Subject: Replacement heater blower, 12 V

We sell spare parts for vans and need a heater blower: a fan wheel with its electric motor, on a flange that closes the vehicle's fan housing. We expect to sell 100,000 a year and can pay $15 each.

The housing stays in the vehicle. Its opening faces down and has a collar, 151 mm inside and 155 mm outside. Three bosses for 4.8 mm tapping screws lie 95 mm from the centre, at 0°, 136.5° and 223.5°, with their faces 8 mm below the collar's end. From those faces there is 105 mm of room upward and, not counting the hose, 70 mm downward. A hose of 16 mm bore brings cooling air for the motor.

On full speed we need 400 m³/h against 300 Pa at 13.8 V, from no more than 14 A. The vehicle sets lower speeds with series resistors, down to 4 V, behind a 25 A fuse. A jammed wheel mustn't wreck the unit before the fuse blows. The harness plug is latched and keyed, and takes two 6.3 x 0.8 mm blades to DIN 46244, side by side, 9 mm apart. Mechanics pull on it with 110 N.

It must start on full speed at -30 °C and run in air at 70 °C. Rainwater comes in with the air and must not reach the plug. We want 2,000 hours of life, no hum in the cab and no noise on the radio. Keep it under 1.6 kg, as it is fitted overhead with one hand.

You build small motors and their housings, so make it in your own works. I understand that your moulding shop keeps no mineral-filled grades, and that your strip-forming machine takes blanks up to 200 mm long.

## Design

**What the air asks of the shaft**

400 m³/h is 0.111 m³/s. Against 300 Pa that is 33 W of air power. A small blower in a scroll turns perhaps 30% of its shaft power into that, so I design for about 120 W: 0.36 N m at 3,200 rpm.

The wheel has to pass a 151 mm opening. At 145 mm across it leaves 3 mm all round. Its blade tips, at 69.8 mm radius, run at 23.4 m/s.

The other load cases are a jammed wheel at full voltage, a 110 N tug on the plug, and a cold start.

**Choices at the housing's limits**

| Question | Chosen | Rejected, and why |
|---|---|---|
| Blades | Forward-curved, 48 | Backward-curved: air leaves at about 0.6 of tip speed, so 1.2 x 23.4² x 0.6 = 390 Pa before any loss in the scroll |
| Wheel's back | A dome over the motor's top | A flat back: the bracket's boss reaches 33 mm into the dome. Stacked, the unit grows from 155 to about 190 mm, and there is 175 mm |
| Motor | Brushed, permanent magnets | Brushless: its electronics cost more, and suit series resistors badly |
| Magnets | Ferrite | Rare earth: smaller, but too dear for a $15 unit |
| Field's return | 2.28 mm can with a 0.91 mm lining ring | A 3.04 mm can: as much steel between the poles, but about 35 g heavier, and a harder draw |
| Housing | Moulded cup and flange in one | 1 mm steel: 7.9 kg/m² against 1.8 for 2 mm of PP, and it needs rust protection |

**Getting 0.36 N m from ferrite**

Twelve coils of 14 turns give 336 conductors. With an estimated 0.56 mWb through the armature, 12 A gives 336 x 0.00056 x 12 / 2π = 0.36 N m. Winding and brushes lose nearly 4 V, and the remaining 10 V sets the speed: 60 x 10 / (336 x 0.00056) = 3,200 rpm.

Half the flux returns down each side of the can. A notch for the leads shortens the wall there to 64.5 mm, or 147 mm² of steel, which would run at 1.9 T and saturate. The lining ring adds 0.91 x 54 = 49 mm², and brings it to 0.28 mWb / 196 mm² = 1.43 T. The ring's open seam lies at the middle of a pole, where no flux has to cross it.

The core is 58 insulated sheets of 0.5 mm, 51 mm across, with 0.6 mm to the magnets.

A cold start is hardest on the magnets: ferrite loses coercivity, and the winding's resistance falls. By estimate a ferrite of 380 kA/m has no margin left at -20 °C, and below that an edge may weaken. The last 10 K to -30 °C cost about 3% of coercivity and add about 4% to the stall current, which calls for 380 x 1.04 / 0.97 = 407 kA/m. The magnets have 450 kA/m, at the same remanence of 0.38 T.

**Feeding the commutator for 2,000 hours**

Each 8 x 8 mm brush carries 12 A, or 19 A/cm². Its spring is compressed by 17.9 mm at 0.18 N/mm, so it presses with 3.2 N. After 8 mm of wear 1.8 N is left, and the pigtail meets the end of its slot before the brush runs out. Two chokes and a capacitor on the brush card reduce the brush noise in the harness.

**Bearings that find their own line**

The two bearings sit in separate pressings, so they are spherical outside and align themselves. Oil-filled bronze is quieter and cheaper than balls. A felt and a store of oil gel refill each one. Thrust washers leave 0.3 mm of end play.

**Keeping hum and water out**

The can touches the cup only through rubber and foam: two mounts in the floor, three supports round it, and a ring seal. Each mount's nut clamps a steel spacer, so tightening doesn't crush the rubber.

Hose air enters inside the foam ring, passes through the can and leaves by the bracket's windows under the dome. Water in the three pockets drains through 4 mm holes, 10.5 mm below the sill of the plug's window.

**Pieces, materials and processes**

| Pieces | Material and process | What it asks of the shape |
|---|---|---|
| Wheel | Impact PP, injection moulded | Inlet band wholly outside the base ring, so that the mould pulls straight |
| Flange cup | Impact PP, injection moulded, one slide | Draft, even walls, cored tabs |
| Socket, end insulators | PA6; PA6-GF30, injection moulded | Draft |
| Brush card | Phenolic, which stands brush heat, moulded | Draft |
| Can, end bracket | DC01 steel, drawn, pierced, plated | Generous radii |
| Flux ring | Galvanised strip, wrapped | Blank of 197 mm, inside the 200 mm limit |
| Laminations | M400-50A, progressive die | Rounded slots |
| Terminals, brush guides | Brass C260, stamped | Flat blanks, simple bends |
| Bearing retainers, balance clip | Spring steel strip, stamped | Wide bends in the clip |
| Magnet and brush springs | Spring wire, bent or coiled | Wide bends; clear of solid length |
| Shaft | C45, turned, milled, hardened, ground | Knurl between the ground seats |
| Bearings | Bronze, sintered, sized, oiled | No undercuts |
| Supports, grommet | EPDM, compression moulded | Room to bulge |
| Air seal, oil felts, slot wedges | Foam, felt, polyester, cut flat | Plain outlines |

Magnets, brushes, commutator, wire, slot liners, chokes, capacitor, mounts, spacers, thrust parts, oil and fasteners are bought. The PP is an impact copolymer, as plain PP is brittle at -30 °C. It is unfilled, as the moulding shop keeps no mineral-filled grades.

**Closing the motor, then the cup**

1. Press core, insulators and commutator on the shaft. Line, wind and wedge the slots; varnish and balance. Fit the thrust parts.
2. Fit the studs and a bearing to the can, and the other bearing to the bracket.
3. Bond ring and magnets in the can, add their springs, and lower the armature.
4. Add the brush card with its brushes held back, then the grommet and the bracket. Stake the can's prongs over the bracket's lugs.
5. Put mounts, spacers and seal in the cup and the supports on the can. Lower the motor, and tighten two nuts to 2 N m.
6. Weld the leads to the terminals outside the window, and snap the socket in.
7. Press the wheel on, with a pin through the cup's floor backing the shaft. Balance with the clip.

**Check against the brief**

| Target | Verdict |
|---|---|
| Opening and collar | Met: wheel 145 mm in 151 mm; the collar, 151 to 155 mm, enters the flange's groove, 149.6 to 156 mm, by 3 mm |
| Screw bosses | Met: 6.3 mm holes for 4.8 mm screws, at 95 mm and 0°, 136.5° and 223.5°; the uneven pitch allows one position |
| 105 mm up, 70 mm down | Met: 94.5 and 60.5 mm |
| 400 m³/h at 300 Pa, 14 A | To be tested; 12 A estimated |
| 4 V running | To be tested |
| Under 1.6 kg | Met: 1.39 kg |
| Plug | Blades met: two of 6.3 x 0.8 mm, 9 mm apart. Key and latch to be tested with the harness plug |
| 110 N on the plug | To be tested: 21 MPa on the latch ramp and 9 MPa on average at the window's edges are low, but the latch pulls 13 mm above the barbs' middle and tilts the socket. What this puts on the barbs' upper ends has to be worked out first |
| Hose | Met: 17 mm spigot with a 17.4 mm bead, for the 16 mm bore |
| Jammed wheel | Missed on low speeds: the fuse may never blow, and the motor could burn. To be tested on full speed: 1.7 N m would put 33 MPa on the hub's flat if it acted alone, which is above impact PP's yield of about 25 MPa, so the press fit must carry at least 0.42 N m. Its share after creep has to be calculated, and the hub needs a metal insert if that falls short |
| Start at -30 °C | To be tested: by estimate the magnets need 407 kA/m and have 450. Wheel and cup are of impact PP, as plain PP is brittle in such cold. It yields sooner, so the tests of the hub and of the tug on the plug must be made with it, and starts at -30 °C must prove both magnets and PP |
| 70 °C | To be tested: of the 0.12 mm grip that the largest bore has on a 7.98 mm shaft, about 0.07 mm is left, and creep takes more. The winding's temperature must be measured too |
| 2,000 hours | To be tested: brushes may wear 4 µm an hour |
| Water, hum, radio | Missed on water: the moulding window behind the latch ramp, 4.3 x 1.6 mm, lets water that runs down the leads into the plug's cavity, and must be covered. Hum and radio are to be tested |
| $15 | Not costed; ferrite, unfilled PP, bronze bearings and a hub without a fastener serve it, but the more coercive ferrite and the impact grade add to the cost, and the cut-out will too. Whether we can make 100,000 a year isn't shown until cycle times are worked out |

Weak spots that stay open:

- Brush force drops below 2 N in the last 1.2 mm of wear. More preload would press a new brush too hard, so the spring needs more coils and a greater free length.
- Bearing clearance can reach 0.044 mm, where I want 0.04 at most. The tolerances of shaft and bore must shrink by 0.004 mm together.
- Only friction holds the wheel against a pull. Unless a sum with creep at 70 °C shows enough grip, the 4 mm of shaft above the hub must take a push-on ring.

The gravest weak spot: there is no thermal cut-out. On a low speed the resistors may keep a jammed motor's current below the fuse's rating, and it could overheat and catch fire. Before release the motor's circuit needs a cut-out, proved by jam tests on every speed. Two things have to be worked out: its place and wiring on the brush card, where the free side lies beyond the brushes, and a trip temperature that lets 14 A run in air at 70 °C but opens before a jammed winding burns. The model doesn't have the cut-out yet.

design.py (build123d, millimetres) builds the pieces and their assembly, and ends with product, the parts list, where each made piece names the folder of its shop programs. Its other words: bodies: what moves as one, the first standing still; joins: how the copies of a body hold; joints: a tree, each at 0 in the pose drawn; followers: pushed along until they touch; springs: their two ends; cables: drawn only; order: each copy with the way it comes from, and how far; show: about six seconds of the product at work; stands: false if it is held, hung or bolted down; mounted: what a wall, door or bench holds; part_of: the larger machine; in_place: wound, tied or threaded where it sits; yearly: how many are made in a year; spec: the ratings, loads, sizes and flows of such a product; tolerances: datums, sizes and fits that matter, by piece. Part 1 of 2:

FILE: design.py
"""Vehicle heater blower: a squirrel-cage wheel on a 12 V brushed motor in a flange cup."""
from math import cos, radians, sin, tan

from build123d import *


DRAFT, THIN_DRAFT, BLEND = 0.6, 0.5, 0.6

# Shaft
BORE, RUN_FIT = 8, 0.02
SHAFT_D, SHAFT_Z, SHAFT_L = BORE - RUN_FIT, 14, 137
TIP_D, TIP_ANGLE = 6.5, 25
FLAT_DEPTH = 1  # the flat drives the wheel, and its shoulder sets the wheel's height

# Wheel, with heights from the underside of its base ring
WHEEL_Z, WHEEL_H, WHEEL_R, WHEEL_ANGLE = 85, 70, 72.5, 4
BASE_R, BASE_T = 69.8, 2
BAND_H, BAND_BEVEL_H, BAND_BEVEL_W, BAND_STEP = 10, 3.5, 1.2, 0.3
BLADES, BLADE_NOSE, BLADE_TAIL, NOSE_R = 48, 60, -5.6, 0.9
BACK_AT, BACK_R, FACE_AT, FACE_R = (63, -7), 8.1, (62.3, -7.9), 7.8  # a blade's two arcs
DOME_R, DOME_Z, DOME_T, DOME_CONE = 49, 4, 3, 31
SPOKES, SPOKE_W = 12, 4.5
VENT_IN, VENT_OUT, VENT_END_R, VENT_END_ARC, VENT_CORNER = 22.5, 57, 3.8, 148, 2
HUB_R, HUB_TOP = 7, 62
HUB_Z, HUB_BORE, NECK_R = 38, 7.8, 6.5  # a D-bore, 0.18 tight on the shaft
HUB_BAND = 0.06  # plus or minus on that bore, whose grip alone keeps the wheel on
HUB_MOUTH_D, HUB_MOUTH_L = 8.2, 2  # starts the wheel square on the shaft
FLAT_Z = WHEEL_Z + HUB_Z + HUB_MOUTH_L - SHAFT_Z
RIB_T, RIB_TOP, RIB_FOOT = 1.4, (6.8, 60.5), (16.5, 49.5)

# Balance clip
CLIP_T, CLIP_W, CLIP_L, CLIP_SPAN, CLIP_BEND = 0.38, 3.5, 6.5, 5, 105
CLIP_R, CLIP_BARB, CLIP_FREE = 4 * CLIP_T, 0.6, 2  # each jaw is bent 2 degrees further than it sits, and pinches with 10 N
CLIP_BLADE, CLIP_AT, CLIP_ANGLE = 14, (59.8, 0.8, 65), -10

# Flange cup, with heights from the feet of its fins
WALL, CUP_Z, CUP_R, CUP_CORNER = 2, 10, 38.5, 3.5
DECK_Z, DECK_R, GROOVE_Z, LEAN = 77.5, 74.5, 67.3, 0.3
LIP_Z, LIP_IN, FLANGE_R = 71.5, 78, 81.2
BEAD_R, BEAD_W, BEAD_Z, COLLAR_Z = 68.8, 1.6, 80, 82
EYE_D, EYE_AT = 3.6, (6.5, -45.3)
POCKETS, POCKET_ANGLE, POCKET_R, POCKET_W, POCKET_CORNER = 3, -90, 44.5, 37, 6
TAB_ANGLE, TAB_SPREAD = -93, 136.5  # the uneven pitch keys the flange
TAB_Z, TAB_R, TAB_W, TAB_CORNER, TAB_T = 60.5, 106.5, 24, 10, 2.8
TAB_ROOT, TAB_TIP_H, TAB_ROOT_H, CHEEK_T = 77, 5, 11, 2.6
GUSSET_IN = 30
TAB_HOLE_R, TAB_HOLE_D, TAB_MARK_R, TAB_MARK_DEPTH = 95, 6.3, 86.5, 0.3
PORT_ANGLE, PORT_X, PORT_W, PORT_Z, PORT_H, PORT_CORNER = -30, 52.5, 31, 22.5, 30, 5
FIN_T, FIN_IN, FIN_CORNER, FIN_FLARE = 2.9, 22, 7.5, 17
FINS = ((-164, FIN_IN, 48.5), (-136, FIN_IN, 46.5), (74, 33, 47), (100, 33, 47))  # angle, heel, toe
PORT_FIN_SPREAD, PORT_FIN_TOE = 16, 48
HOSE_D, HOSE_BORE, HOSE_AT = 17, 13, (-17.5, 10)  # push-on spigot for a cooling hose of 16 mm bore
HOSE_TIP_D, HOSE_BEAD_D, HOSE_BEAD_Z = 15.4, 17.4, 3
DUCT_R = 28  # a ring wall with a foam seal leads the cooling air into the can
BACKING_D = 5.2  # lets a pin back the shaft while the wheel is pressed on, and drains the room inside the ring wall
DRAIN_D, DRAIN_R = 4, 37.5  # one in each pocket drains the room outside it

# Motor mounts: each M4 nut clamps a steel spacer, and the cup floats in the rubber round it
STUD_R, STUD_D, STUD_L, NUT_WASHER_T, WELL_D = 23, 4, 15, 1, 14
MOUNT_D, MOUNT_HOLE, MOUNT_GAP, MOUNT_SQUEEZE = 12, 8.5, 2, 0.4
SPACER_D, SPACER_BORE, SPACER_L = 6, 4.3, WALL + 2 * MOUNT_GAP
SEAL_W, SEAL_T, SEAL_EYE_D = 4, 3, 17

# Rubber supports
PAD_Z, PAD_H, PAD_W, PAD_T, PAD_CORNER = 61, 30, 32, 3, 2
PAD_LIPS, PAD_LIP_W, PAD_LIP_H, PAD_SQUEEZE = (0, 10), 27, 7, 1
PEG_D, PEG_Z = 6, 80.5

# Can and end bracket
CAN_Z, CAN_H, CAN_R, CAN_T = 24, 73, 34.5, 2.28  # the wall returns the field, together with the flux ring
CAN_IN, RIM_Z, BED_Z = CAN_R - CAN_T, CAN_Z + CAN_H, CAN_Z - MOUNT_GAP
HAT_H, HAT_FOOT, HAT_TOP, DRAW_R = 8, 27, 25, 2.5
HAT_VENT_ANGLES, HAT_VENT_R, HAT_VENT_W, HAT_VENT_L = (90, -90), 25, 16, 8
REGISTER_H, REGISTER_FIT = 1.5, 0.05  # the bracket is centred in the can's mouth
LOCKS, LOCK_W, LOCK_FIT = 4, 14, 0.1  # its four lugs lie on the steel, in notches of the rim
PRONG_W, PRONG_H, PRONG_REACH = 2.5, 2, 1.5  # staked over both sides of each lug
EAR_ANGLE, EAR_W, EAR_T, EAR_PLAY, EAR_SLOT, EAR_SLOT_PITCH = 45, 9, 2.5, 0.1, 6, 47
DIE_R, FLOOR_CORNER, BOSS_CORNER, SHAFT_HOLE = 9.5, 4.6, 1.9, 8.8
AIR_HOLE_D, AIR_HOLE_GRID = 8, (40, 23)

# Grommet, in a notch under one lug: the leads stay above the brush card, which shields them from the armature
GROMMET_Y, GROMMET_Z, GROMMET_W, GROMMET_LIP, GROMMET_IN, GROMMET_SQUEEZE = -2.5, 88.5, 5, 1.5, 29, 1.2
LEAD_D, LEAD_HOLE, LEADS_Z = 2.4, 2, (94.6, 91)

# Self-aligning bearings and thrust sets
BALL_R, BALL_L, BALL_BAND_R, BALL_BAND_L = 8, 11, 7.7, 5.6
SEAT_ANGLE, SEAT_SINK, BOSS_H = 35, 4.3, 10.5
RETAINER_T, RETAINER_R, RETAINER_HOLE, RETAINER_CORNER = 0.3, 16.5, 12.8, 11
FINGERS, FINGER_ROOT, FINGER_GAP = 6, 15, 2
RIVETS, RIVET_R, RIVET_D, RIVET_HOLE = 3, 17.5, 3, 3.2
FELT_D, FELT_T = 22, 3
WASHER_D, WASHER_BORE, WASHER_T, END_PLAY = 16, 8.4, 1.6, 0.3
SHIM_D, SHIM_BORE, SHIM_T = 14, 8.1, 0.5  # DIN 988; the upper one is picked from 0.1 to 1 to set the end play
RING_D, RING_T, RING_GROOVE = 7, 0.9, 0.95  # grooves to DIN 6799, size 7
LOW_SEAT_Z, HIGH_SEAT_Z = CAN_Z + CAN_T, RIM_Z + HAT_H
WASHERS_Z = (LOW_SEAT_Z - SEAT_SINK + BALL_L / 2, HIGH_SEAT_Z + SEAT_SINK - BALL_L / 2 - END_PLAY - WASHER_T)
SHIMS_Z = (WASHERS_Z[0] + WASHER_T, WASHERS_Z[1] - SHIM_T)
RINGS_Z = (SHIMS_Z[0] + SHIM_T, SHIMS_Z[1] - RING_T)
GROOVES_Z = (RINGS_Z[0] + RING_T - RING_GROOVE - SHAFT_Z, RINGS_Z[1] - SHAFT_Z)

# Armature and field: 12 coils of 14 turns in 0.56 mWb give 3,200 rpm and 0.36 N m at 13.8 V and 12 A
SHEETS, SHEET_T = 58, 0.5
CORE_Z, CORE_L, CORE_R, CORE_BORE, KNURL_D = 41.5, SHEETS * SHEET_T, 25.5, 8.2, 8.29
SLOTS, SLOT_IN, SLOT_OUT, SLOT_MOUTH, TOOTH_W = 12, 11.5, 23.3, 2.4, 3.4
STAR_T, STAR_R, STAR_SEAT, SLEEVE_R, SLEEVE_L, SLEEVE_BORE = 1.5, 25, 3, 5.5, 10.5, 8.6
LINER_T, LINER_L, WEDGE_T, WEDGE_W = 0.25, CORE_L + 2 * STAR_T, 0.5, 7
WEDGE_X = SLOT_OUT - LINER_T - WEDGE_T
COIL_IN, COIL_R, COIL_CORNER = 6, 22, 6
COMM_Z, COMM_R, COMM_L, COMM_SEAT_D = CORE_Z + CORE_L + SLEEVE_L, 10, 16, 8.03
SHAFT_STEPS = (GROOVES_Z[0] + RING_GROOVE, COMM_Z - SHAFT_Z, GROOVES_Z[1])  # journal, knurl, commutator's seat, journal
RISER_R, RISER_L, BAR_GAP = 12, 2.5, 0.5
AIR_GAP, GLUE_GAP, MAGNET_Z, MAGNET_L, MAGNET_ARC = 0.6, 0.05, 37.5, 37, 120
FLUX_RING_Z, FLUX_RING_L, FLUX_RING_T, FLUX_RING_ARC = 30, 54, 0.91, 356  # pushed down to the can's corner
FLUX_RING_BOND = 0.12  # adhesive between ring and can
FLUX_RING_IN = CAN_IN - FLUX_RING_BOND - FLUX_RING_T
BOW_WIRE, BOW_Z, BOW_L, BOW_R, BOW_BITE = 1.5, 36, 30, 8, 0.1
BOW_LEG = Vector(FLUX_RING_IN - GLUE_GAP - BOW_WIRE / 2, BOW_BITE - BOW_WIRE / 2).rotate(Axis.Z, 90 - MAGNET_ARC / 2)

# Brush gear
CARD_Z, CARD_T, CARD_R, CARD_HOLE, CARD_AIR_ANGLES = 87, 2, CAN_IN - 0.2, 24, (145, 180, 215)
BRUSH_L, BRUSH_W, BRUSH_H, BRUSH_PLAY, BRUSH_LIFT, BRUSH_WEAR = 16, 8, 8, 0.2, 0.4, 8
SPRING_D, SPRING_WIRE, SPRING_COILS, SPRING_L, SPRING_FREE = 6.8, 0.4, 5.5, 4.6, 22.5
GUIDE_T, GUIDE_R, GUIDE_IN, GUIDE_OUT = 0.46, 0.5, 11, 29.5
GUIDE_Y, GUIDE_TOP = (BRUSH_W + BRUSH_PLAY + GUIDE_T) / 2, BRUSH_H + BRUSH_PLAY + GUIDE_T / 2
FLAP_X, FLAP_W, FLAP_END = COMM_R + BRUSH_L + SPRING_L, 6, 0.3
PIGTAIL_D, PIGTAIL_X, GUIDE_SLOT_W, GUIDE_SLOT_END = 1.5, 23.5, 3, 25.5
WEAR_STOP = PIGTAIL_X - PIGTAIL_D / 2 - BRUSH_WEAR
LUGS_X, LUG_W, LUG_L, LUG_SLOT, LUG_FIT = (15.5, 26), 4, 2.6, 1.2, 0.05
CHOKE_ANGLE, CHOKE_X, CHOKE_Z = 42, 22.5, 2.7
CHOKE_D, CHOKE_L, FERRITE_D, FERRITE_L = 7, 12, 4, 16
CAP_X, CAP_SIZE, CAP_PITCH = 18, (7.5, 7.2, 3.5), 5
LEAD_FOLDS, LEAD_DROP = ((38, 4.5, 53), (48, 11, 61), (38, 2, 69), (48, 11, 77)), (39, -5, 86)

# Socket, with depths from its back face
SOCKET_X, SOCKET_PLAY = 40, 0.3
SOCKET_L, SOCKET_W, SOCKET_H, SOCKET_WALL, SOCKET_CORNER = 11.5, 23.8, PORT_H - SOCKET_PLAY, 1.3, 3
SOCKET_BACK, SOCKET_STOP, BARB_Z, BARB_H, BARB_L, BARB_W = 2.5, 3, 9.7, 0.75, 4, 10
CATCH_Z, CATCH_L, CATCH_W, CATCH_H, CATCH_LAND, KEY_X = 7.5, 3.5, 4, 1.3, 1, -8
ROOF_Y = SOCKET_H / 2 - SOCKET_WALL
# Its blades are 6.3 x 0.8 flat tabs to DIN 46244
PIN_W, PIN_T, PIN_L, PIN_PITCH, PIN_Y, PIN_HOLE = 6.3, 0.8, 8, 9, 7.5, 1.7
PIN_TIP, FLAG_W, FLAG_H = SOCKET_BACK + PIN_L, 4, 7
PIN_OUTLINE = [(-FLAG_W, -PIN_W / 2), (PIN_TIP - 1, -PIN_W / 2), (PIN_TIP, 1 - PIN_W / 2), (PIN_TIP, PIN_W / 2 - 1),
               (PIN_TIP - 1, PIN_W / 2), (0, PIN_W / 2), (0, FLAG_H), (-FLAG_W, FLAG_H)]
PIN_EYE = (-FLAG_W / 2, FLAG_H - FLAG_W / 2)
PIN_HOLES = [(PIN_TIP - PIN_L / 2, 0), (SOCKET_BACK / 2, 0), PIN_EYE]  # plug's detent, key for the plastic, lead's eye

# Patterns that several pieces share
POCKET_TURNS = PolarLocations(0, POCKETS, POCKET_ANGLE).locations
TAB_TURNS = [Rot(Z=TAB_ANGLE + side * TAB_SPREAD) for side in (0, 1, -1)]
POLE_TURNS = [Rot(Z=90), Rot(Z=-90)]
PORT = Rot(Z=PORT_ANGLE)
STUD_SEATS = PolarLocations(STUD_R, 2, 90).locations
RIVET_SEATS = PolarLocations(RIVET_R, RIVETS).locations
CHOKE_SEATS = [Rot(Z=side * CHOKE_ANGLE) * Pos(CHOKE_X, 0, CHOKE_Z) * Rot(X=side * 90) for side in (1, -1)]
PIN_SEATS = [Pos(side * PIN_PITCH / 2, PIN_Y) * Rot(Y=-90) for side in (1, -1)]
FLOOR_HOLES = [(AIR_HOLE_D, GridLocations(*AIR_HOLE_GRID, 2, 2).locations), (STUD_D, STUD_SEATS),
               (RIVET_HOLE, RIVET_SEATS), (SHAFT_HOLE, [Pos(Z=-BOSS_H)])]
PEG_HOLES = [turn * Pos(CAN_R, 0, PEG_Z - CAN_Z) for turn in POCKET_TURNS]

ON_BASE = (Align.CENTER, Align.CENTER, Align.MIN)


def span(x0, x1, y0, y1, mode=Mode.ADD):
    """A rectangle between two corners."""
    return Polygon((x0, y0), (x1, y0), (x1, y1), (x0, y1), align=None, mode=mode)


def extrude_down(top, floor, mode=Mode.ADD):
    """Extrudes the last sketch from top down to floor, with draft."""
    prism = Pos(Z=floor) * extrude(amount=top - floor, mode=Mode.PRIVATE).solid()
    add(prism.draft(prism.faces().filter_by(Axis.Z, reverse=True), Plane.XY.offset(top), -DRAFT), mode=mode)


def strip(points, gauge, *radii):
    """The section of a bent sheet, from its middle line and the inside radius of all bends or of each."""
    with BuildSketch() as section:
        with BuildLine():
            FilletPolyline(points, radius=[r + gauge / 2 for r in radii] if radii[1:] else radii[0] + gauge / 2)
        trace(line_width=gauge)
    return section.sketch


def ring(outside, bore, length):
    with BuildPart() as tube:
        Cylinder(outside / 2, length, align=ON_BASE)
        Hole(bore / 2)
    return tube.part


def cage_r(z):
    """Radius over the blade tips; the inlet band lies wholly outside it."""
    return BASE_R + z * tan(radians(THIN_DRAFT))


def dome_section(radius):
    """A spherical cap that runs out into a cone."""
    foot = (radius + DOME_Z * sin(radians(DOME_CONE))) / cos(radians(DOME_CONE))
    with BuildSketch() as section:
        with BuildLine():
            cap = CenterArc((0, DOME_Z), radius, DOME_CONE, 90 - DOME_CONE)
            Polyline(cap @ 1, (0, 0), (foot, 0), cap @ 0)
        make_face()
    return section.sketch


def hub_bore():
    with BuildPart() as bore:
        with BuildSketch(Plane.XY.offset(HUB_Z + HUB_MOUTH_L)):
            Circle(HUB_BORE / 2)
            span(-BORE, BORE, HUB_BORE / 2 - FLAT_DEPTH, BORE, Mode.SUBTRACT)
        extrude(amount=HUB_TOP - HUB_Z)
    return bore.part


def make_wheel():
    band_z, step_r, step_z = WHEEL_H - BAND_H, WHEEL_R - BAND_BEVEL_W, WHEEL_H - BAND_STEP
    root = cage_r(WHEEL_H) - BASE_R  # draft thickens the blades toward the base
    with BuildPart() as blade:
        with BuildSketch():
            with Locations(BACK_AT):
                Circle(BACK_R + root)
            with Locations(FACE_AT):
                Circle(FACE_R - root, mode=Mode.SUBTRACT)
            span(BLADE_NOSE - root, WHEEL_R, BLADE_TAIL - root, BACK_R, Mode.INTERSECT)
            fillet(vertices().sort_by(Axis.X)[:2], NOSE_R)
        extrude(amount=WHEEL_H)
        draft(faces().sort_by(Axis.Z)[1:-1], Plane.XY, THIN_DRAFT)
        Cone(BASE_R, cage_r(WHEEL_H), WHEEL_H, align=ON_BASE, mode=Mode.INTERSECT)
    with BuildPart() as rib:
        with BuildSketch(Plane.XZ):
            Polygon((RIB_TOP[0], RIB_FOOT[1] + 1), RIB_FOOT, RIB_TOP, align=None)
        extrude(amount=RIB_T / 2, both=True)
        draft(faces().filter_by(Axis.Y), Plane.XY.offset(RIB_TOP[1]), DRAFT)
        fillet(edges().sort_by(SortBy.LENGTH)[-2:], RIB_T / 4)
    with BuildPart() as wheel:
        # Dome and base ring, slotted into spokes
        with BuildSketch(Plane.XZ):
            add(dome_section(DOME_R))
            Polygon((0, 0), (BASE_R, 0), (cage_r(BASE_T), BASE_T), (0, BASE_T), align=None)
            fillet(vertices().sort_by_distance((BLADE_NOSE, BASE_T))[0], BLEND)
            add(dome_section(DOME_R - DOME_T), mode=Mode.SUBTRACT)
        revolve()
        with BuildSketch():
            with BuildLine():
                end = CenterArc((VENT_IN + VENT_END_R, 0), VENT_END_R, 180 - VENT_END_ARC / 2, VENT_END_ARC)
                corner = Vector(VENT_OUT, -SPOKE_W / 2).rotate(Axis.Z, 180 / SPOKES)
                rim = ThreePointArc((corner.X, -corner.Y), (VENT_OUT, 0), corner)
                Line(end @ 1, rim @ 0)
                Line(rim @ 1, end @ 0)
            make_face()
            fillet(vertices().sort_by(Axis.X)[-2:], VENT_CORNER)
        with PolarLocations(0, SPOKES, 180 / SPOKES):
            extrude_down(DOME_Z + DOME_R, 0, Mode.SUBTRACT)
        # Ribbed hub
        with BuildSketch(Plane.XZ):
            Polygon((0, HUB_Z), (NECK_R, HUB_Z), (HUB_R + LEAN, DOME_Z + DOME_R - 2), (HUB_R, HUB_TOP), (0, HUB_TOP), align=None)
            fillet(vertices().sort_by_distance((HUB_R, HUB_TOP))[0], BLEND)
        revolve()
        with PolarLocations(0, SPOKES):
            add(rib)
        add(hub_bore(), mode=Mode.SUBTRACT)
        with Locations((0, 0, HUB_Z)):
            Hole(HUB_MOUTH_D / 2, HUB_MOUTH_L)
        # Forward-curved blades and the inlet band
        with PolarLocations(0, BLADES):
            add(blade)
        with BuildSketch(Plane.XZ):
            Polygon((cage_r(band_z), band_z), (step_r, band_z), (WHEEL_R - 0.1, band_z + BAND_BEVEL_H), (WHEEL_R, step_z),
                    (step_r, step_z), (step_r, WHEEL_H), (cage_r(WHEEL_H), WHEEL_H), align=None)
        revolve()
    return wheel.part


def make_balance_clip():
    """Its jaws stand closer than a blade is thick, and their three points bite into it."""
    jaw = CLIP_SPAN / 2 - CLIP_L * tan(radians(CLIP_BEND - 90))
    with BuildPart() as clip:
        with BuildSketch():
            add(strip([(CLIP_L, jaw), (0, CLIP_SPAN / 2), (0, -CLIP_SPAN / 2), (CLIP_L, -jaw)], CLIP_T, CLIP_R))
        extrude(amount=CLIP_W / 2, both=True)
        for side in (1, -1):
            edge, middle = (CLIP_L - CLIP_BARB, CLIP_L)[::side]
            with BuildSketch(Plane.XZ):
                Polygon((edge, CLIP_W / 2), (middle, 0), (edge, -CLIP_W / 2), (2 * CLIP_L, -CLIP_W), (2 * CLIP_L, CLIP_W), align=None)
            extrude(amount=CLIP_SPAN, dir=(0, side, 0), mode=Mode.SUBTRACT)
    return clip.part


def cup_body(inset):
    """The cup with its three support pockets: outside, or a wall further in."""
    with BuildPart() as body:
        with BuildSketch():
            with Locations(POCKET_TURNS):
                span(0, 2 * POCKET_R, inset - POCKET_W / 2, POCKET_W / 2 - inset)
            Circle(POCKET_R - inset, mode=Mode.INTERSECT)
            with Locations(PORT):
                Circle(CUP_R - inset)
            roots, corners = edges().filter_by(GeomType.LINE).vertices().group_by(lambda v: round(Vector(v).length, 2))
            fillet(corners, POCKET_CORNER - inset)
            fillet([vertices().sort_by_distance(root)[0] for root in roots], WALL + inset)
        extrude_down(COLLAR_Z, CUP_Z + inset)
        fillet(edges().group_by(Axis.Z)[0], CUP_CORNER - inset)
    return body.part

def cup_room():
    # The hollow of the cup, with the leads' chute, the socket's stops, two bosses and the ring wall
    half, stop = PORT_W / 2 - WALL, SOCKET_X - (COLLAR_Z - PORT_Z) * tan(radians(DRAFT))
    with BuildPart() as room:
        add(cup_body(WALL))
        for x0, x1, y, floor in ((CUP_R / 2, SOCKET_X - WALL, half, CUP_Z + WALL), (stop, PORT_X - WALL, half, PORT_Z),
                                 (CUP_R / 2, SOCKET_X + WALL, half - SOCKET_STOP, PORT_Z)):
            with BuildSketch(), Locations(PORT):
                span(x0, x1, -y, y)
            extrude_down(COLLAR_Z, floor)
        with BuildSketch(Plane.XY.offset(CUP_Z)), Locations(STUD_SEATS):
            Circle(WELL_D / 2 + WALL)
        extrude(amount=BED_Z - CUP_Z, taper=DRAFT, mode=Mode.SUBTRACT)
        with BuildSketch(Plane.XZ), Locations((DUCT_R, CUP_Z)):
            Trapezoid(WALL, BED_Z - CUP_Z, 90 - DRAFT, align=(Align.CENTER, Align.MIN))
        revolve(mode=Mode.SUBTRACT)
    return room.part


def port_window(length):
    """The socket's opening, from inside the connector tower out along x."""
    with BuildPart() as window:
        with BuildSketch(Plane.YZ.offset(PORT_X - 2 * WALL)), Locations((0, PORT_Z + PORT_H / 2)):
            Rectangle(SOCKET_W + SOCKET_PLAY, PORT_H)
        extrude(amount=length)
    return window.part


def tab_block(floor):
    with BuildPart() as block:
        with BuildSketch():
            span(GUSSET_IN, TAB_R, -TAB_W / 2, TAB_W / 2)
            fillet(vertices().group_by(Axis.X)[-1], TAB_CORNER)
        extrude_down(DECK_Z - WALL, floor)
    return block.part

def screw_tab():
    """A stepped-down plate with a skirt that deepens toward the flange."""
    low, half, step = TAB_Z - TAB_ROOT_H, TAB_W / 2 - CHEEK_T, DECK_R - WALL / 2
    with BuildPart() as tab:
        add(tab_block(low))
        with BuildSketch(Plane.XZ):
            Polygon((step, DECK_Z), (step, GROOVE_Z), (FLANGE_R, GROOVE_Z), (FLANGE_R + LEAN, TAB_Z), (2 * TAB_R, TAB_Z),
                    (2 * TAB_R, DECK_Z), align=None)
        revolve(mode=Mode.SUBTRACT)
        fillet(faces().sort_by_distance((TAB_HOLE_R, 0, TAB_Z))[0].edges().group_by(lambda e: e.center().X > FLANGE_R + 1)[1], WALL / 2)
        fillet(edges().sort_by_distance((FLANGE_R, 0, TAB_Z))[0], WALL / 2)
        # Cored from below; its cheeks run on under the deck to the cup as gussets
        with BuildSketch(Plane.XY.offset(low)):
            span(0, TAB_R - WALL, -half, half)
            fillet(vertices().group_by(Axis.X)[-1], TAB_CORNER - WALL)
        extrude(amount=TAB_ROOT_H - TAB_T, taper=DRAFT, mode=Mode.SUBTRACT)
        with BuildSketch(Plane.XY.offset(low)):
            span(0, FLANGE_R - TAB_T, -half, half)
        extrude(amount=GROOVE_Z, taper=DRAFT, mode=Mode.SUBTRACT)
        with BuildSketch(Plane.XZ):
            Polygon((TAB_ROOT, low), (TAB_R, low), (TAB_R, TAB_Z - TAB_TIP_H), align=None)
        extrude(amount=TAB_W, both=True, mode=Mode.SUBTRACT)
        # Screw hole and ejector pad
        with Locations((TAB_HOLE_R, 0, TAB_Z)):
            Hole(TAB_HOLE_D / 2)
        with Locations((TAB_MARK_R, 0, TAB_Z)):
            Hole(TAB_HOLE_D / 2, TAB_MARK_DEPTH)
    return tab.part


def outer_edges(plate, top):
    """The edges of a fin's or the tower's two sides that stand clear of the cup."""
    sides = plate.faces().sort_by(SortBy.AREA)[-2:]
    return [edge for edge in sides.edges() if edge.center().X > FIN_IN and edge.center().Z < top - WALL]


def fin(heel, toe, flare, top):
    with BuildPart() as plate:
        with BuildSketch(Plane.XZ):
            Polygon((heel, 0), (toe, 0), (toe + top * tan(radians(flare)), top), (heel - top / 4, top), align=None)
            fillet(vertices().sort_by_distance((toe, 0))[0], FIN_CORNER)
        extrude(amount=FIN_T / 2, both=True)
        draft(faces().filter_by(Axis.Y), Plane.XY.offset(DECK_Z), -THIN_DRAFT)
        fillet(outer_edges(plate, top), BLEND)
    return plate.part


def hose_spigot():
    # A lead-in cone and a bead that the hose closes behind
    neck = HOSE_D / 2 - CUP_Z / 2 * tan(radians(DRAFT))
    with BuildPart() as spigot:
        with BuildSketch(Plane.XZ):
            Polygon((0, 0), (HOSE_TIP_D / 2, 0), (HOSE_BEAD_D / 2, HOSE_BEAD_Z - BLEND), (HOSE_BEAD_D / 2, HOSE_BEAD_Z),
                    (neck, HOSE_BEAD_Z + BLEND), (HOSE_D / 2, CUP_Z), (0, CUP_Z), align=None)
        revolve()
    return spigot.part


def hose_bore(start):
    with BuildPart() as bore:
        with BuildSketch(Plane.XY.offset(start)), Locations(HOSE_AT):
            Circle(HOSE_BORE / 2 - start * tan(radians(DRAFT)))
        extrude(amount=CUP_Z + WALL - start, taper=DRAFT)
    return bore.part


def make_flange_cup():
    under, low = DECK_Z - WALL, GROOVE_Z - WALL
    with BuildPart() as tower:
        with BuildSketch():
            span(CUP_R / 2, PORT_X, -PORT_W / 2, PORT_W / 2)
        extrude_down(COLLAR_Z, CUP_Z)
        fillet(edges().group_by(Axis.Z)[0].sort_by(Axis.X)[-1], PORT_CORNER)
        fillet(outer_edges(tower, COLLAR_Z), 2 * BLEND)
        with BuildSketch():
            span(SOCKET_X - BLEND, 2 * PORT_X, WALL + BLEND - PORT_W / 2, PORT_W / 2 - WALL - BLEND)
        extrude(amount=PORT_Z - WALL, taper=DRAFT, mode=Mode.SUBTRACT)
    with BuildPart() as cup:
        add(cup_body(0))
        with Locations(PORT):
            add(tower)
        fillet(edges(Select.NEW).sort_by(SortBy.LENGTH)[-2:], CUP_CORNER)
        # Deck, step, groove for the scroll's collar, lip, and the drip bead
        with BuildSketch(Plane.XZ):
            with BuildLine():
                section = Polyline((FLANGE_R, GROOVE_Z), (FLANGE_R - 2 * LEAN, LIP_Z), (LIP_IN + LEAN, LIP_Z), (LIP_IN, GROOVE_Z),
                                   (DECK_R + LEAN, GROOVE_Z), (DECK_R, DECK_Z), (0, DECK_Z), (0, under), (DECK_R - WALL, under),
                                   (DECK_R - WALL + LEAN, low), (FLANGE_R - WALL, low))
                RadiusArc(section @ 1, section @ 0, -WALL)
            make_face()
            fillet(vertices().filter_by_position(Axis.X, CUP_R, FLANGE_R).filter_by_position(Axis.Y, LIP_Z, DECK_Z), WALL / 2)
            fillet(vertices().filter_by_position(Axis.X, CUP_R, LIP_IN).filter_by_position(Axis.Y, low, GROOVE_Z), BLEND)
            with Locations((BEAD_R, DECK_Z)):
                Trapezoid(BEAD_W, BEAD_Z - DECK_Z, 88, align=(Align.CENTER, Align.MIN))
            fillet(vertices().group_by(Axis.Y)[-1], BLEND)
            span(BEAD_R, BEAD_R + BEAD_W, DECK_Z, DECK_Z + BLEND)
        revolve()
        for angle, heel, toe in FINS:
            add(fin(heel, toe, FIN_FLARE, under), rotation=(0, 0, angle))
            fillet(edges(Select.NEW), BLEND)
        with Locations(TAB_TURNS):
            add(screw_tab())
        with Locations(PORT), Locations(Rot(Z=PORT_FIN_SPREAD), Rot(Z=-PORT_FIN_SPREAD)):
            add(fin(FIN_IN, PORT_FIN_TOE, DRAFT, PORT_Z - WALL))
        with Locations(HOSE_AT):
            add(hose_spigot())
        with Locations((*EYE_AT, DECK_Z)):
            add(ring(2 * EYE_D, EYE_D, BEAD_Z - DECK_Z))
        add(cup_room(), mode=Mode.SUBTRACT)
        add(hose_bore(0), mode=Mode.SUBTRACT)
        with Locations(PORT):
            add(port_window(2 * WALL), mode=Mode.SUBTRACT)
        # Wells for the motor's mounts, and the drains
        with BuildSketch(Plane.XY.offset(CUP_Z)), Locations(STUD_SEATS):
            Circle(WELL_D / 2)
        extrude(amount=BED_Z - WALL - CUP_Z, taper=DRAFT, mode=Mode.SUBTRACT)
        with Locations(STUD_SEATS):
            Hole(MOUNT_HOLE / 2)
        with Locations(POCKET_TURNS), Locations((DRAIN_R, 0, CUP_Z)):
            Hole(DRAIN_D / 2, 2 * WALL)
        Hole(BACKING_D / 2)
    return cup.part


def make_support():
    """It is pegged to the can. Its lips are squeezed in the cup's pocket, and centre the motor."""
    back, crest = CAN_R + PAD_T, POCKET_R - WALL + PAD_SQUEEZE
    with BuildPart() as pad:
        with BuildSketch(Plane.XZ), Locations([(0, z) for z in PAD_LIPS]):
            Polygon((back, 0), (crest, PAD_LIP_H - PAD_T), (crest, PAD_LIP_H), (back, PAD_LIP_H), align=None)
        revolve()
        Box(2 * POCKET_R, PAD_LIP_W, PAD_H, align=ON_BASE, mode=Mode.INTERSECT)
        add(ring(2 * back, 2 * CAN_R, PAD_H))
        with BuildSketch(Plane.YZ):
            RectangleRounded(PAD_W, PAD_H, PAD_CORNER, align=(Align.CENTER, Align.MIN))
        extrude(amount=POCKET_R, mode=Mode.INTERSECT)
        with BuildSketch(Plane.YZ.offset(CAN_IN)), Locations((0, PEG_Z - PAD_Z)):
            Circle(PEG_D / 2)
        extrude(amount=PAD_T)
    return pad.part


def make_air_seal():
    """A foam ring on the ring wall, squeezed by a third; its two eyes go over the mounts."""
    with BuildPart() as seal:
        with BuildSketch():
            Circle(DUCT_R + SEAL_W / 2)
            Circle(DUCT_R - SEAL_W / 2, mode=Mode.SUBTRACT)
            with Locations(STUD_SEATS):
                Circle(SEAL_EYE_D / 2)
                Circle(MOUNT_D / 2, mode=Mode.SUBTRACT)
        extrude(amount=SEAL_T)
    return seal.part


def seat_r(height):
    """Middle of the sheet in a bearing's conical seat, at a height over the middle of the flat."""
    return (BALL_R + CAN_T / 2 - (height + CAN_T / 2 - SEAT_SINK) * sin(radians(SEAT_ANGLE))) / cos(radians(SEAT_ANGLE))


def drawn_can(height, *flange):
    """The can as drawn; flange is the outer point of a rim that is still to be trimmed off."""
    mid, wall = CAN_T / 2, CAN_R - CAN_T / 2
    with BuildPart() as shell:
        with BuildSketch(Plane.XZ):
            add(strip([(0, mid - BOSS_H), (seat_r(BOSS_H), mid - BOSS_H), (seat_r(0), mid), (wall, mid), (wall, height), *flange],
                      CAN_T, BOSS_CORNER, DRAW_R, FLOOR_CORNER, *[DIE_R for _ in flange]))
        revolve()
    return shell.part


def make_can(staked=True):
    side, reach = (LOCK_W + LOCK_FIT) / 2, PRONG_REACH if staked else 0
    lug_top, head = CAN_H + CAN_T, PRONG_H * PRONG_W / (PRONG_W + reach)
    with BuildPart() as prongs:
        with BuildSketch(Plane.YZ):
            span(side, side + PRONG_W, CAN_H, lug_top)
            span(side - reach, side + PRONG_W, lug_top, lug_top + head)
            mirror(about=Plane.YZ)
        extrude(amount=CAN_R, dir=(1, 0, 0))
        add(ring(2 * CAN_R, 2 * CAN_IN, 2 * CAN_H), mode=Mode.INTERSECT)
    with BuildPart() as can:
        add(drawn_can(CAN_H + REGISTER_H))
        # Notches for the bracket's lugs, the brush card's ears and the grommet
        with Locations(PORT * Pos(Z=CAN_H)):
            with PolarLocations(CAN_R, LOCKS):
                Box(CAN_R, 2 * side, CAN_H, align=ON_BASE, mode=Mode.SUBTRACT)
            with Locations((0, 0, -EAR_T - EAR_PLAY)), GridLocations(0, EAR_SLOT_PITCH, 1, 2):
                Box(2 * CAN_R, EAR_SLOT, CAN_H, align=ON_BASE, mode=Mode.SUBTRACT)
            with Locations((CAN_R, GROMMET_Y, GROMMET_Z - RIM_Z)):
                Box(CAN_R, GROMMET_W, CAN_H, align=ON_BASE, mode=Mode.SUBTRACT)
        with PolarLocations(0, LOCKS, PORT_ANGLE):
            add(prongs)
        with Locations(PEG_HOLES), Locations(Rot(Y=90)):
            Hole(PEG_D / 2, 2 * CAN_T)
        for d, places in FLOOR_HOLES:
            with Locations(places):
                Hole(d / 2)
    return can.part


def drawn_bracket(radius):
    mid, top = CAN_T / 2, HAT_H + CAN_T / 2
    with BuildPart() as shell:
        with BuildSketch(Plane.XZ):
            add(strip([(0, top + BOSS_H), (seat_r(BOSS_H), top + BOSS_H), (seat_r(0), top), (HAT_TOP, top),
                       (HAT_FOOT, mid), (radius, mid)], CAN_T, BOSS_CORNER, DRAW_R, DRAW_R, DRAW_R))
        revolve()
    return shell.part


def make_end_bracket():
    with BuildPart() as bracket:
        add(drawn_bracket(CAN_R))
        with BuildSketch():
            Circle(CAN_IN - REGISTER_FIT / 2)
            with PolarLocations(CAN_R, LOCKS, PORT_ANGLE):
                Rectangle(CAN_R, LOCK_W)
            with Locations([Rot(Z=angle) * Pos(HAT_VENT_R, 0) for angle in HAT_VENT_ANGLES]):
                RectangleRounded(HAT_VENT_L, HAT_VENT_W, VENT_CORNER, mode=Mode.SUBTRACT)
        extrude(amount=CAN_H, mode=Mode.INTERSECT)
        Hole(SHAFT_HOLE / 2)
        with Locations(RIVET_SEATS):
            Hole(RIVET_HOLE / 2)
    return bracket.part


def lead_holes():
    with BuildPart() as holes:
        with BuildSketch(Plane.YZ.offset(GROMMET_IN)), Locations([(GROMMET_Y, z + GROMMET_SQUEEZE / 2 - CARD_Z) for z in LEADS_Z]):
            Circle(LEAD_HOLE / 2)
        extrude(amount=CAN_R)
    return holes.part


def make_grommet():
    """The end bracket squeezes it: it grips both leads, and springs the brush card against its seats."""
    height = RIM_Z + GROMMET_SQUEEZE - CARD_Z
    with BuildPart() as grommet:
        with BuildSketch():
            span(GROMMET_IN, CAN_R + GROMMET_LIP, GROMMET_Y - GROMMET_W / 2 - GROMMET_LIP, GROMMET_Y + GROMMET_W / 2 + GROMMET_LIP)
        extrude(amount=height)
        add(ring(2 * CAN_R, 2 * CAN_IN, height), mode=Mode.SUBTRACT)
        with BuildSketch(Plane.XY.offset(GROMMET_Z - CARD_Z)):
            span(GROMMET_IN, CAN_R + GROMMET_LIP, GROMMET_Y - GROMMET_W / 2, GROMMET_Y + GROMMET_W / 2)
        extrude(amount=CARD_Z + height - GROMMET_Z)
        add(lead_holes(), mode=Mode.SUBTRACT)
    return grommet.part


def make_bearing():
    with BuildPart() as bearing:
        with BuildSketch(Plane.XZ):
            Circle(BALL_R)
            span(BORE / 2, BALL_BAND_R, -BALL_L / 2, BALL_L / 2, Mode.INTERSECT)
            span(BORE / 2, BALL_BAND_R, -BALL_BAND_L / 2, BALL_BAND_L / 2)
        revolve()
    return bearing.part


def make_bearing_retainer():
    """Its fingers are sprung 0.5 on the bearing, and hold it in its seat."""
    with BuildPart() as retainer:
        with BuildSketch():
            RegularPolygon(RETAINER_R, RIVETS, major_radius=False)
            fillet(vertices(), RETAINER_CORNER)
            Circle(RETAINER_HOLE / 2, mode=Mode.SUBTRACT)
            with PolarLocations(FINGER_ROOT / 2, FINGERS, 180 / FINGERS):
                SlotCenterToCenter(FINGER_ROOT, FINGER_GAP, mode=Mode.SUBTRACT)
            with Locations(RIVET_SEATS):
                Circle(RIVET_HOLE / 2, mode=Mode.SUBTRACT)
        extrude(amount=RETAINER_T)
    return retainer.part


def make_oil_felt():
    return ring(FELT_D, 2 * BALL_BAND_R, FELT_T)


def tip_length(d):
    """Length of the shaft's end chamfer, up to a diameter."""
    return (d - TIP_D) / 2 / tan(radians(TIP_ANGLE))


def make_shaft():
    with BuildPart() as shaft:
        with BuildSketch(Plane.XZ):
            Polygon((0, 0), (TIP_D / 2, 0), (SHAFT_D / 2, tip_length(SHAFT_D)), (SHAFT_D / 2, SHAFT_L - tip_length(SHAFT_D)),
                    (TIP_D / 2, SHAFT_L), (0, SHAFT_L), align=None)
            # The core's straight knurl stays unground, and is drawn plain, at its crests
            span(0, KNURL_D / 2, *SHAFT_STEPS[:2])
            # The commutator's seat and the ring grooves
            span(0, COMM_SEAT_D / 2, *SHAFT_STEPS[1:])
            with Locations([(0, z) for z in GROOVES_Z]):
                span(RING_D / 2, BORE, 0, RING_GROOVE, Mode.SUBTRACT)
        revolve()
        with BuildSketch(Plane.XY.offset(FLAT_Z)):
            span(-BORE, BORE, SHAFT_D / 2 - FLAT_DEPTH, BORE)
        extrude(amount=SHAFT_L, mode=Mode.SUBTRACT)
    return shaft.part


def slot_corners(inset=0):
    """A winding slot along +x, between parallel-sided teeth."""
    pitch = radians(180 / SLOTS)
    side = [(x, x * tan(pitch) - (TOOTH_W / 2 + inset) / cos(pitch)) for x in (SLOT_OUT - inset, SLOT_IN + inset)]
    return side + [(x, -y) for x, y in reversed(side)]


def core_outline(radius):
    with BuildSketch() as slot:
        Polygon(*slot_corners(), align=None)
        fillet(vertices(), BLEND)
        span(SLOT_OUT - 1, CORE_R, -SLOT_MOUTH / 2, SLOT_MOUTH / 2)
    with BuildSketch() as outline:
        Circle(radius)
        Circle(CORE_BORE / 2, mode=Mode.SUBTRACT)
        with PolarLocations(0, SLOTS):
            add(slot, mode=Mode.SUBTRACT)
    return outline.sketch


def make_lamination():
    with BuildPart() as sheet:
        extrude(core_outline(CORE_R), SHEET_T)
    return sheet.part


def make_insulator():
    """It is pressed on the knurl and covers the core's end; the slot liners run through it and key it."""
    with BuildPart() as star:
        extrude(core_outline(STAR_R), STAR_T)
        with BuildSketch():
            Circle(SLEEVE_R)
        extrude(amount=SLEEVE_L, taper=DRAFT)
        Hole(CORE_BORE / 2)
        with BuildSketch():
            Circle(SLEEVE_BORE / 2)
        extrude_down(SLEEVE_L, STAR_SEAT, Mode.SUBTRACT)
    return star.part


def make_slot_wedge():
    """It shuts the slot's mouth over the wire."""
    with BuildPart() as wedge:
        Box(WEDGE_T, WEDGE_W, LINER_L, align=ON_BASE)
    return wedge.part


def make_flux_ring():
    """It lines the can behind the magnets. Its open seam lets it be squeezed in, and lies at mid-pole, where no flux crosses."""
    with BuildPart() as sleeve:
        with BuildSketch(Plane.XZ.rotated((0, 0, -FLUX_RING_ARC / 2))):
            span(FLUX_RING_IN, FLUX_RING_IN + FLUX_RING_T, 0, FLUX_RING_L)
        revolve(revolution_arc=FLUX_RING_ARC)
    return sleeve.part


def make_magnet_spring():
    """Its legs spread into the corners between the magnets' edges and the flux ring."""
    with BuildPart() as bow:
        with BuildLine(Plane.YZ):
            FilletPolyline((-BOW_LEG.Y, BOW_L), (-BOW_LEG.Y, 0), (BOW_LEG.Y, 0), (BOW_LEG.Y, BOW_L), radius=BOW_R)
        with BuildSketch(Plane((0, -BOW_LEG.Y, BOW_L))):
            Circle(BOW_WIRE / 2)
        sweep()
    return bow.part

def make_brush_card():
    """A plate that hangs by four ears in the can's rim."""
    top, lug_y = RIM_Z - EAR_PLAY - CARD_Z, GUIDE_Y - GUIDE_T / 2 - LUG_FIT
    with BuildSketch() as ears:
        with GridLocations(0, EAR_SLOT_PITCH, 1, 2):
            Rectangle(2 * CAN_R, EAR_SLOT - 2 * EAR_PLAY)
        with BuildSketch(mode=Mode.INTERSECT), PolarLocations(CAN_IN, LOCKS, EAR_ANGLE):
            Rectangle(EAR_W, EAR_W)
    with BuildPart() as card:
        with BuildSketch(Plane.XZ):
            Polygon((CARD_HOLE / 2, -CARD_T), (CARD_R - LEAN, -CARD_T), (CARD_R, top - EAR_T), (CAN_R, top - EAR_T), (CAN_R, top),
                    (CARD_R - CARD_T, top), (CARD_R - CARD_T - LEAN, 0), (CARD_HOLE / 2, 0), align=None)
            fillet(vertices().sort_by_distance((CARD_R - CARD_T, 0))[0], BLEND)
        revolve()
        with BuildSketch():
            Circle(POCKET_R)
            add(ears, mode=Mode.SUBTRACT)
        extrude_down(top, 0, Mode.SUBTRACT)
        # Slots for the guides' lugs, beds for the chokes, and holes for the cooling air
        with Locations(POLE_TURNS), Locations([(x, 0) for x in LUGS_X]), GridLocations(0, 2 * lug_y + LUG_SLOT, 1, 2):
            Box(LUG_W + 0.3, LUG_SLOT, 2 * CARD_T, mode=Mode.SUBTRACT)
        with Locations(CHOKE_SEATS):
            Cylinder((CHOKE_D + GLUE_GAP) / 2, CHOKE_L + 1, mode=Mode.SUBTRACT)
        with Locations([Rot(Z=angle) * Pos(CHOKE_X, 0) for angle in CARD_AIR_ANGLES]):
            Hole(AIR_HOLE_D / 2)
    return card.part

def make_brush_guide(folded=True):
    heel = -CARD_T - GUIDE_T / 2
    lug = [(GUIDE_Y, heel), (GUIDE_Y + LUG_L, heel)] if folded else [(GUIDE_Y, -CARD_T - LUG_L)]
    side = [(GUIDE_Y, GUIDE_TOP), *lug]
    with BuildPart() as guide:
        with BuildSketch(Plane.YZ.offset(GUIDE_IN)):
            add(strip([(-y, z) for y, z in reversed(side)] + side, GUIDE_T, GUIDE_R))
        extrude(amount=GUIDE_OUT - GUIDE_IN, dir=(1, 0, 0))
        # Only the four lugs go through the card
        with BuildSketch(Plane.XZ):
            span(GUIDE_IN, GUIDE_OUT, -BRUSH_H, 0)
            with Locations([(x, 0) for x in LUGS_X]):
                Rectangle(LUG_W, 2 * BRUSH_H, mode=Mode.SUBTRACT)
        extrude(amount=2 * BRUSH_W, both=True, mode=Mode.SUBTRACT)
        # The flap that seats the spring, and the pigtail's slot, whose end stops a worn brush
        with BuildSketch(Plane.XZ):
            add(strip([(GUIDE_OUT, GUIDE_TOP), (FLAP_X + GUIDE_T / 2, GUIDE_TOP), (FLAP_X + GUIDE_T / 2, FLAP_END)], GUIDE_T, GUIDE_R))
        extrude(amount=FLAP_W / 2, both=True)
        with BuildSketch():
            span(WEAR_STOP, GUIDE_SLOT_END, -GUIDE_SLOT_W / 2, GUIDE_SLOT_W / 2)
            fillet(vertices(), BLEND)
        extrude(amount=2 * BRUSH_H, mode=Mode.SUBTRACT)
    return guide.part


def make_brush_spring():
    return ring(SPRING_D, SPRING_D - 2 * SPRING_WIRE, SPRING_L)


def make_terminal():
    with BuildPart() as terminal:
        with BuildSketch():
            Polygon(*PIN_OUTLINE, align=None)
            fillet(vertices(), PIN_T / 2)
            with Locations(PIN_HOLES):
                Circle(PIN_HOLE / 2, mode=Mode.SUBTRACT)
        extrude(amount=PIN_T / 2, both=True)
    return terminal.part


def socket_mouth():
    with BuildPart() as mouth:
        with BuildSketch():
            RectangleRounded(SOCKET_W - 2 * SOCKET_WALL, SOCKET_H - 2 * SOCKET_WALL, SOCKET_CORNER - SOCKET_WALL)
        extrude_down(SOCKET_L, SOCKET_BACK)
        fillet(edges().group_by(Axis.Z)[0], BLEND)
        # The key that fixes the polarity
        with BuildSketch():
            span(KEY_X - SOCKET_WALL / 2, KEY_X + SOCKET_WALL / 2, PIN_Y + PIN_W / 2, SOCKET_H)
        extrude(amount=SOCKET_L, taper=DRAFT, mode=Mode.SUBTRACT)
        # The ramp that the plug's latch rides over and locks behind; the latch is pressed down between the blades
        with BuildSketch(Plane.YZ), Locations((ROOF_Y, CATCH_Z)):
            Polygon((-CATCH_H, 0), (0, 0), (0, CATCH_L), (-CATCH_H, CATCH_LAND), align=None)
        extrude(amount=CATCH_W / 2, both=True, mode=Mode.SUBTRACT)
    return mouth.part


def catch_window():
    # The ramp's back is moulded through the socket's back wall
    with BuildPart() as window:
        with BuildSketch(), Locations((0, ROOF_Y - CATCH_H / 2)):
            Rectangle(CATCH_W + LEAN, CATCH_H + LEAN)
        extrude(amount=CATCH_Z, taper=DRAFT)
    return window.part


def make_socket():
    with BuildPart() as socket:
        with BuildSketch():
            RectangleRounded(SOCKET_W, SOCKET_H, SOCKET_CORNER)
        extrude_down(BARB_Z, 0)
        extrude(faces().sort_by(Axis.Z)[-1], SOCKET_L - BARB_Z)
        # Two barbs snap in behind the window's sides
        with BuildSketch(Plane.XZ):
            with Locations((SOCKET_W / 2, BARB_Z)):
                Polygon((-LEAN, -BARB_L), (BARB_H, 0), (-LEAN, 0), align=None)
            mirror(about=Plane.YZ)
        extrude(amount=BARB_W / 2, both=True)
        add(socket_mouth(), mode=Mode.SUBTRACT)
        add(catch_window(), mode=Mode.SUBTRACT)
        terminal = make_terminal()
        with Locations(PIN_SEATS):
            add(terminal, mode=Mode.SUBTRACT)
    return socket.part


# Bought parts

def make_slot_liner():
    """It covers the slot's steel from one side of the mouth round to the other."""
    x = SLOT_OUT - LINER_T / 2
    with BuildPart() as liner:
        with BuildSketch():
            add(strip([(x, SLOT_MOUTH / 2), *slot_corners(LINER_T / 2), (x, -SLOT_MOUTH / 2)], LINER_T, BLEND - LINER_T))
        extrude(amount=LINER_L)
    return liner.part


def make_winding():
    # Its twelve coils are drawn as one body
    with BuildSketch() as wires:
        Polygon(*slot_corners(LINER_T), align=None)
        span(WEDGE_X, CORE_R, -CORE_R, CORE_R, Mode.SUBTRACT)
        fillet(vertices(), BLEND)
    with BuildPart() as winding:
        with BuildSketch(), PolarLocations(0, SLOTS):
            add(wires)
        extrude(amount=CORE_L / 2 + STAR_T)
        with BuildSketch(Plane.XZ):
            span(COIL_IN, COIL_R, CORE_L / 2 + STAR_T, CORE_L / 2 + SLEEVE_L)
            fillet(vertices().group_by(Axis.Y)[-1].sort_by(Axis.X)[-1], COIL_CORNER)
        revolve()
        mirror(about=Plane.XY)
    return winding.part


def make_commutator():
    # Its copper bars and their phenolic hub are drawn as one body
    with BuildPart() as commutator:
        Cylinder(COMM_R, COMM_L, align=ON_BASE)
        Cylinder(RISER_R, RISER_L, align=ON_BASE)
        with PolarLocations(RISER_R, SLOTS, 180 / SLOTS):
            Box(6, BAR_GAP, COMM_L, align=ON_BASE, mode=Mode.SUBTRACT)
        Hole(BORE / 2)
    return commutator.part


def make_magnet():
    with BuildPart() as magnet:
        with BuildSketch(Plane.XZ.rotated((0, 0, -MAGNET_ARC / 2))):
            span(CORE_R + AIR_GAP, FLUX_RING_IN - GLUE_GAP, 0, MAGNET_L)
        revolve(revolution_arc=MAGNET_ARC)
    return magnet.part


def make_brush():
    with BuildPart() as brush:
        with BuildSketch():
            span(0, COMM_R + BRUSH_L, -BRUSH_W / 2, BRUSH_W / 2)
        extrude(amount=BRUSH_H)
        chamfer(edges().filter_by(Axis.X), GUIDE_R)
        Hole(COMM_R)
    return brush.part


def make_choke():
    # Its copper coil and ferrite rod are drawn as one body
    with BuildPart() as choke:
        Cylinder(CHOKE_D / 2, CHOKE_L)
        Cylinder(FERRITE_D / 2, FERRITE_L)
    return choke.part


def make_capacitor():
    with BuildPart() as capacitor:
        Box(*CAP_SIZE, align=ON_BASE)
    return capacitor.part


def make_mount():
    half = SPACER_L / 2 + MOUNT_SQUEEZE
    with BuildPart() as mount:
        with BuildSketch(Plane.XZ):
            span(SPACER_D / 2, MOUNT_D / 2, -half, half)
            span(MOUNT_HOLE / 2, MOUNT_D, -WALL / 2, WALL / 2, Mode.SUBTRACT)
        revolve()
    return mount.part


def make_spacer():
    return ring(SPACER_D, SPACER_BORE, SPACER_L)


def make_bearing_oil():
    """A wicking gel, shut in between bearing, seat and felt; it soaks the felt and refills the bronze's pores."""
    width = seat_r(FELT_T - CAN_T / 2) - CAN_T / 2 / cos(radians(SEAT_ANGLE)) - BALL_BAND_R
    with BuildPart() as oil:
        with BuildSketch(Plane.XZ), Locations((BALL_BAND_R, FELT_T)):
            Polygon((0, 0), (width, 0), (0, width / tan(radians(SEAT_ANGLE))), align=None)
        revolve()
    return oil.part


def make_thrust_washer():
    return ring(WASHER_D, WASHER_BORE, WASHER_T)


def make_shim():
    return ring(SHIM_D, SHIM_BORE, SHIM_T)


def make_stop_ring(outside=14, mouth=5.6):
    with BuildPart() as clip:
        with BuildSketch():
            Circle(outside / 2)
            Circle(RING_D / 2, mode=Mode.SUBTRACT)
            span(0, outside, -mouth / 2, mouth / 2, Mode.SUBTRACT)
        extrude(amount=RING_T)
    return clip.part


def make_rivet(head_d=5.2, head_h=1.8, grip=CAN_T + RETAINER_T):
    with BuildPart() as rivet:
        with BuildSketch(Plane.XZ):
            span(0, head_d / 2, -grip - head_h, head_h)
            fillet(vertices().group_by(Axis.X)[-1], head_h - 0.1)
            span(RIVET_D / 2, head_d, -grip, 0, Mode.SUBTRACT)
        revolve()
    return rivet.part


def make_stud():
    # Its head is clinched flush in the can's floor and left undrawn
    with BuildPart() as stud:
        Cylinder(STUD_D / 2, STUD_L, align=ON_BASE)
        chamfer(edges().sort_by(Axis.Z)[-1], 0.5)
    return stud.part


def make_nut_washer(outside=12, bore=4.3):
    return ring(outside, bore, NUT_WASHER_T)


def make_lock_nut(flats=7, hexagon_h=3.2, collar_d=6.4, height=5):
    with BuildPart() as nut:
        with BuildSketch():
            RegularPolygon(flats / 2, 6, major_radius=False)
        extrude(amount=hexagon_h)
        Cylinder(collar_d / 2, height, align=ON_BASE)
        fillet(edges().sort_by(Axis.Z)[-1], BLEND)
        Hole(STUD_D / 2)
    return nut.part


# Where the sub-assemblies sit
ROTOR = Rot(Z=WHEEL_ANGLE)
WHEEL = ROTOR * Pos(Z=WHEEL_Z)
CLIP = WHEEL * Rot(Z=CLIP_BLADE * 360 / BLADES) * Pos(CLIP_AT) * Rot(Z=CLIP_ANGLE)
CARD = PORT * Pos(Z=CARD_Z)
SOCKET = PORT * Pos(SOCKET_X, 0, PORT_Z + SOCKET_H / 2) * Plane.YZ.location
BRUSHES = [CARD * turn for turn in POLE_TURNS]
SPRINGS = [brush * Pos(COMM_R + BRUSH_L, 0, BRUSH_H / 2) * Rot(Y=90) for brush in BRUSHES]
BOWS = [PORT * place * Pos(Z=BOW_Z) for place in PolarLocations(BOW_LEG.X, 2)]
STUDS = [seat * Pos(Z=CAN_Z) * Rot(X=180) for seat in STUD_SEATS]
LINERS = [turn * Pos(Z=CORE_Z - STAR_T) for turn in PolarLocations(0, SLOTS)]
SEATS = [Pos(Z=LOW_SEAT_Z) * Rot(X=180), Pos(Z=HIGH_SEAT_Z)]  # +z points out of the motor
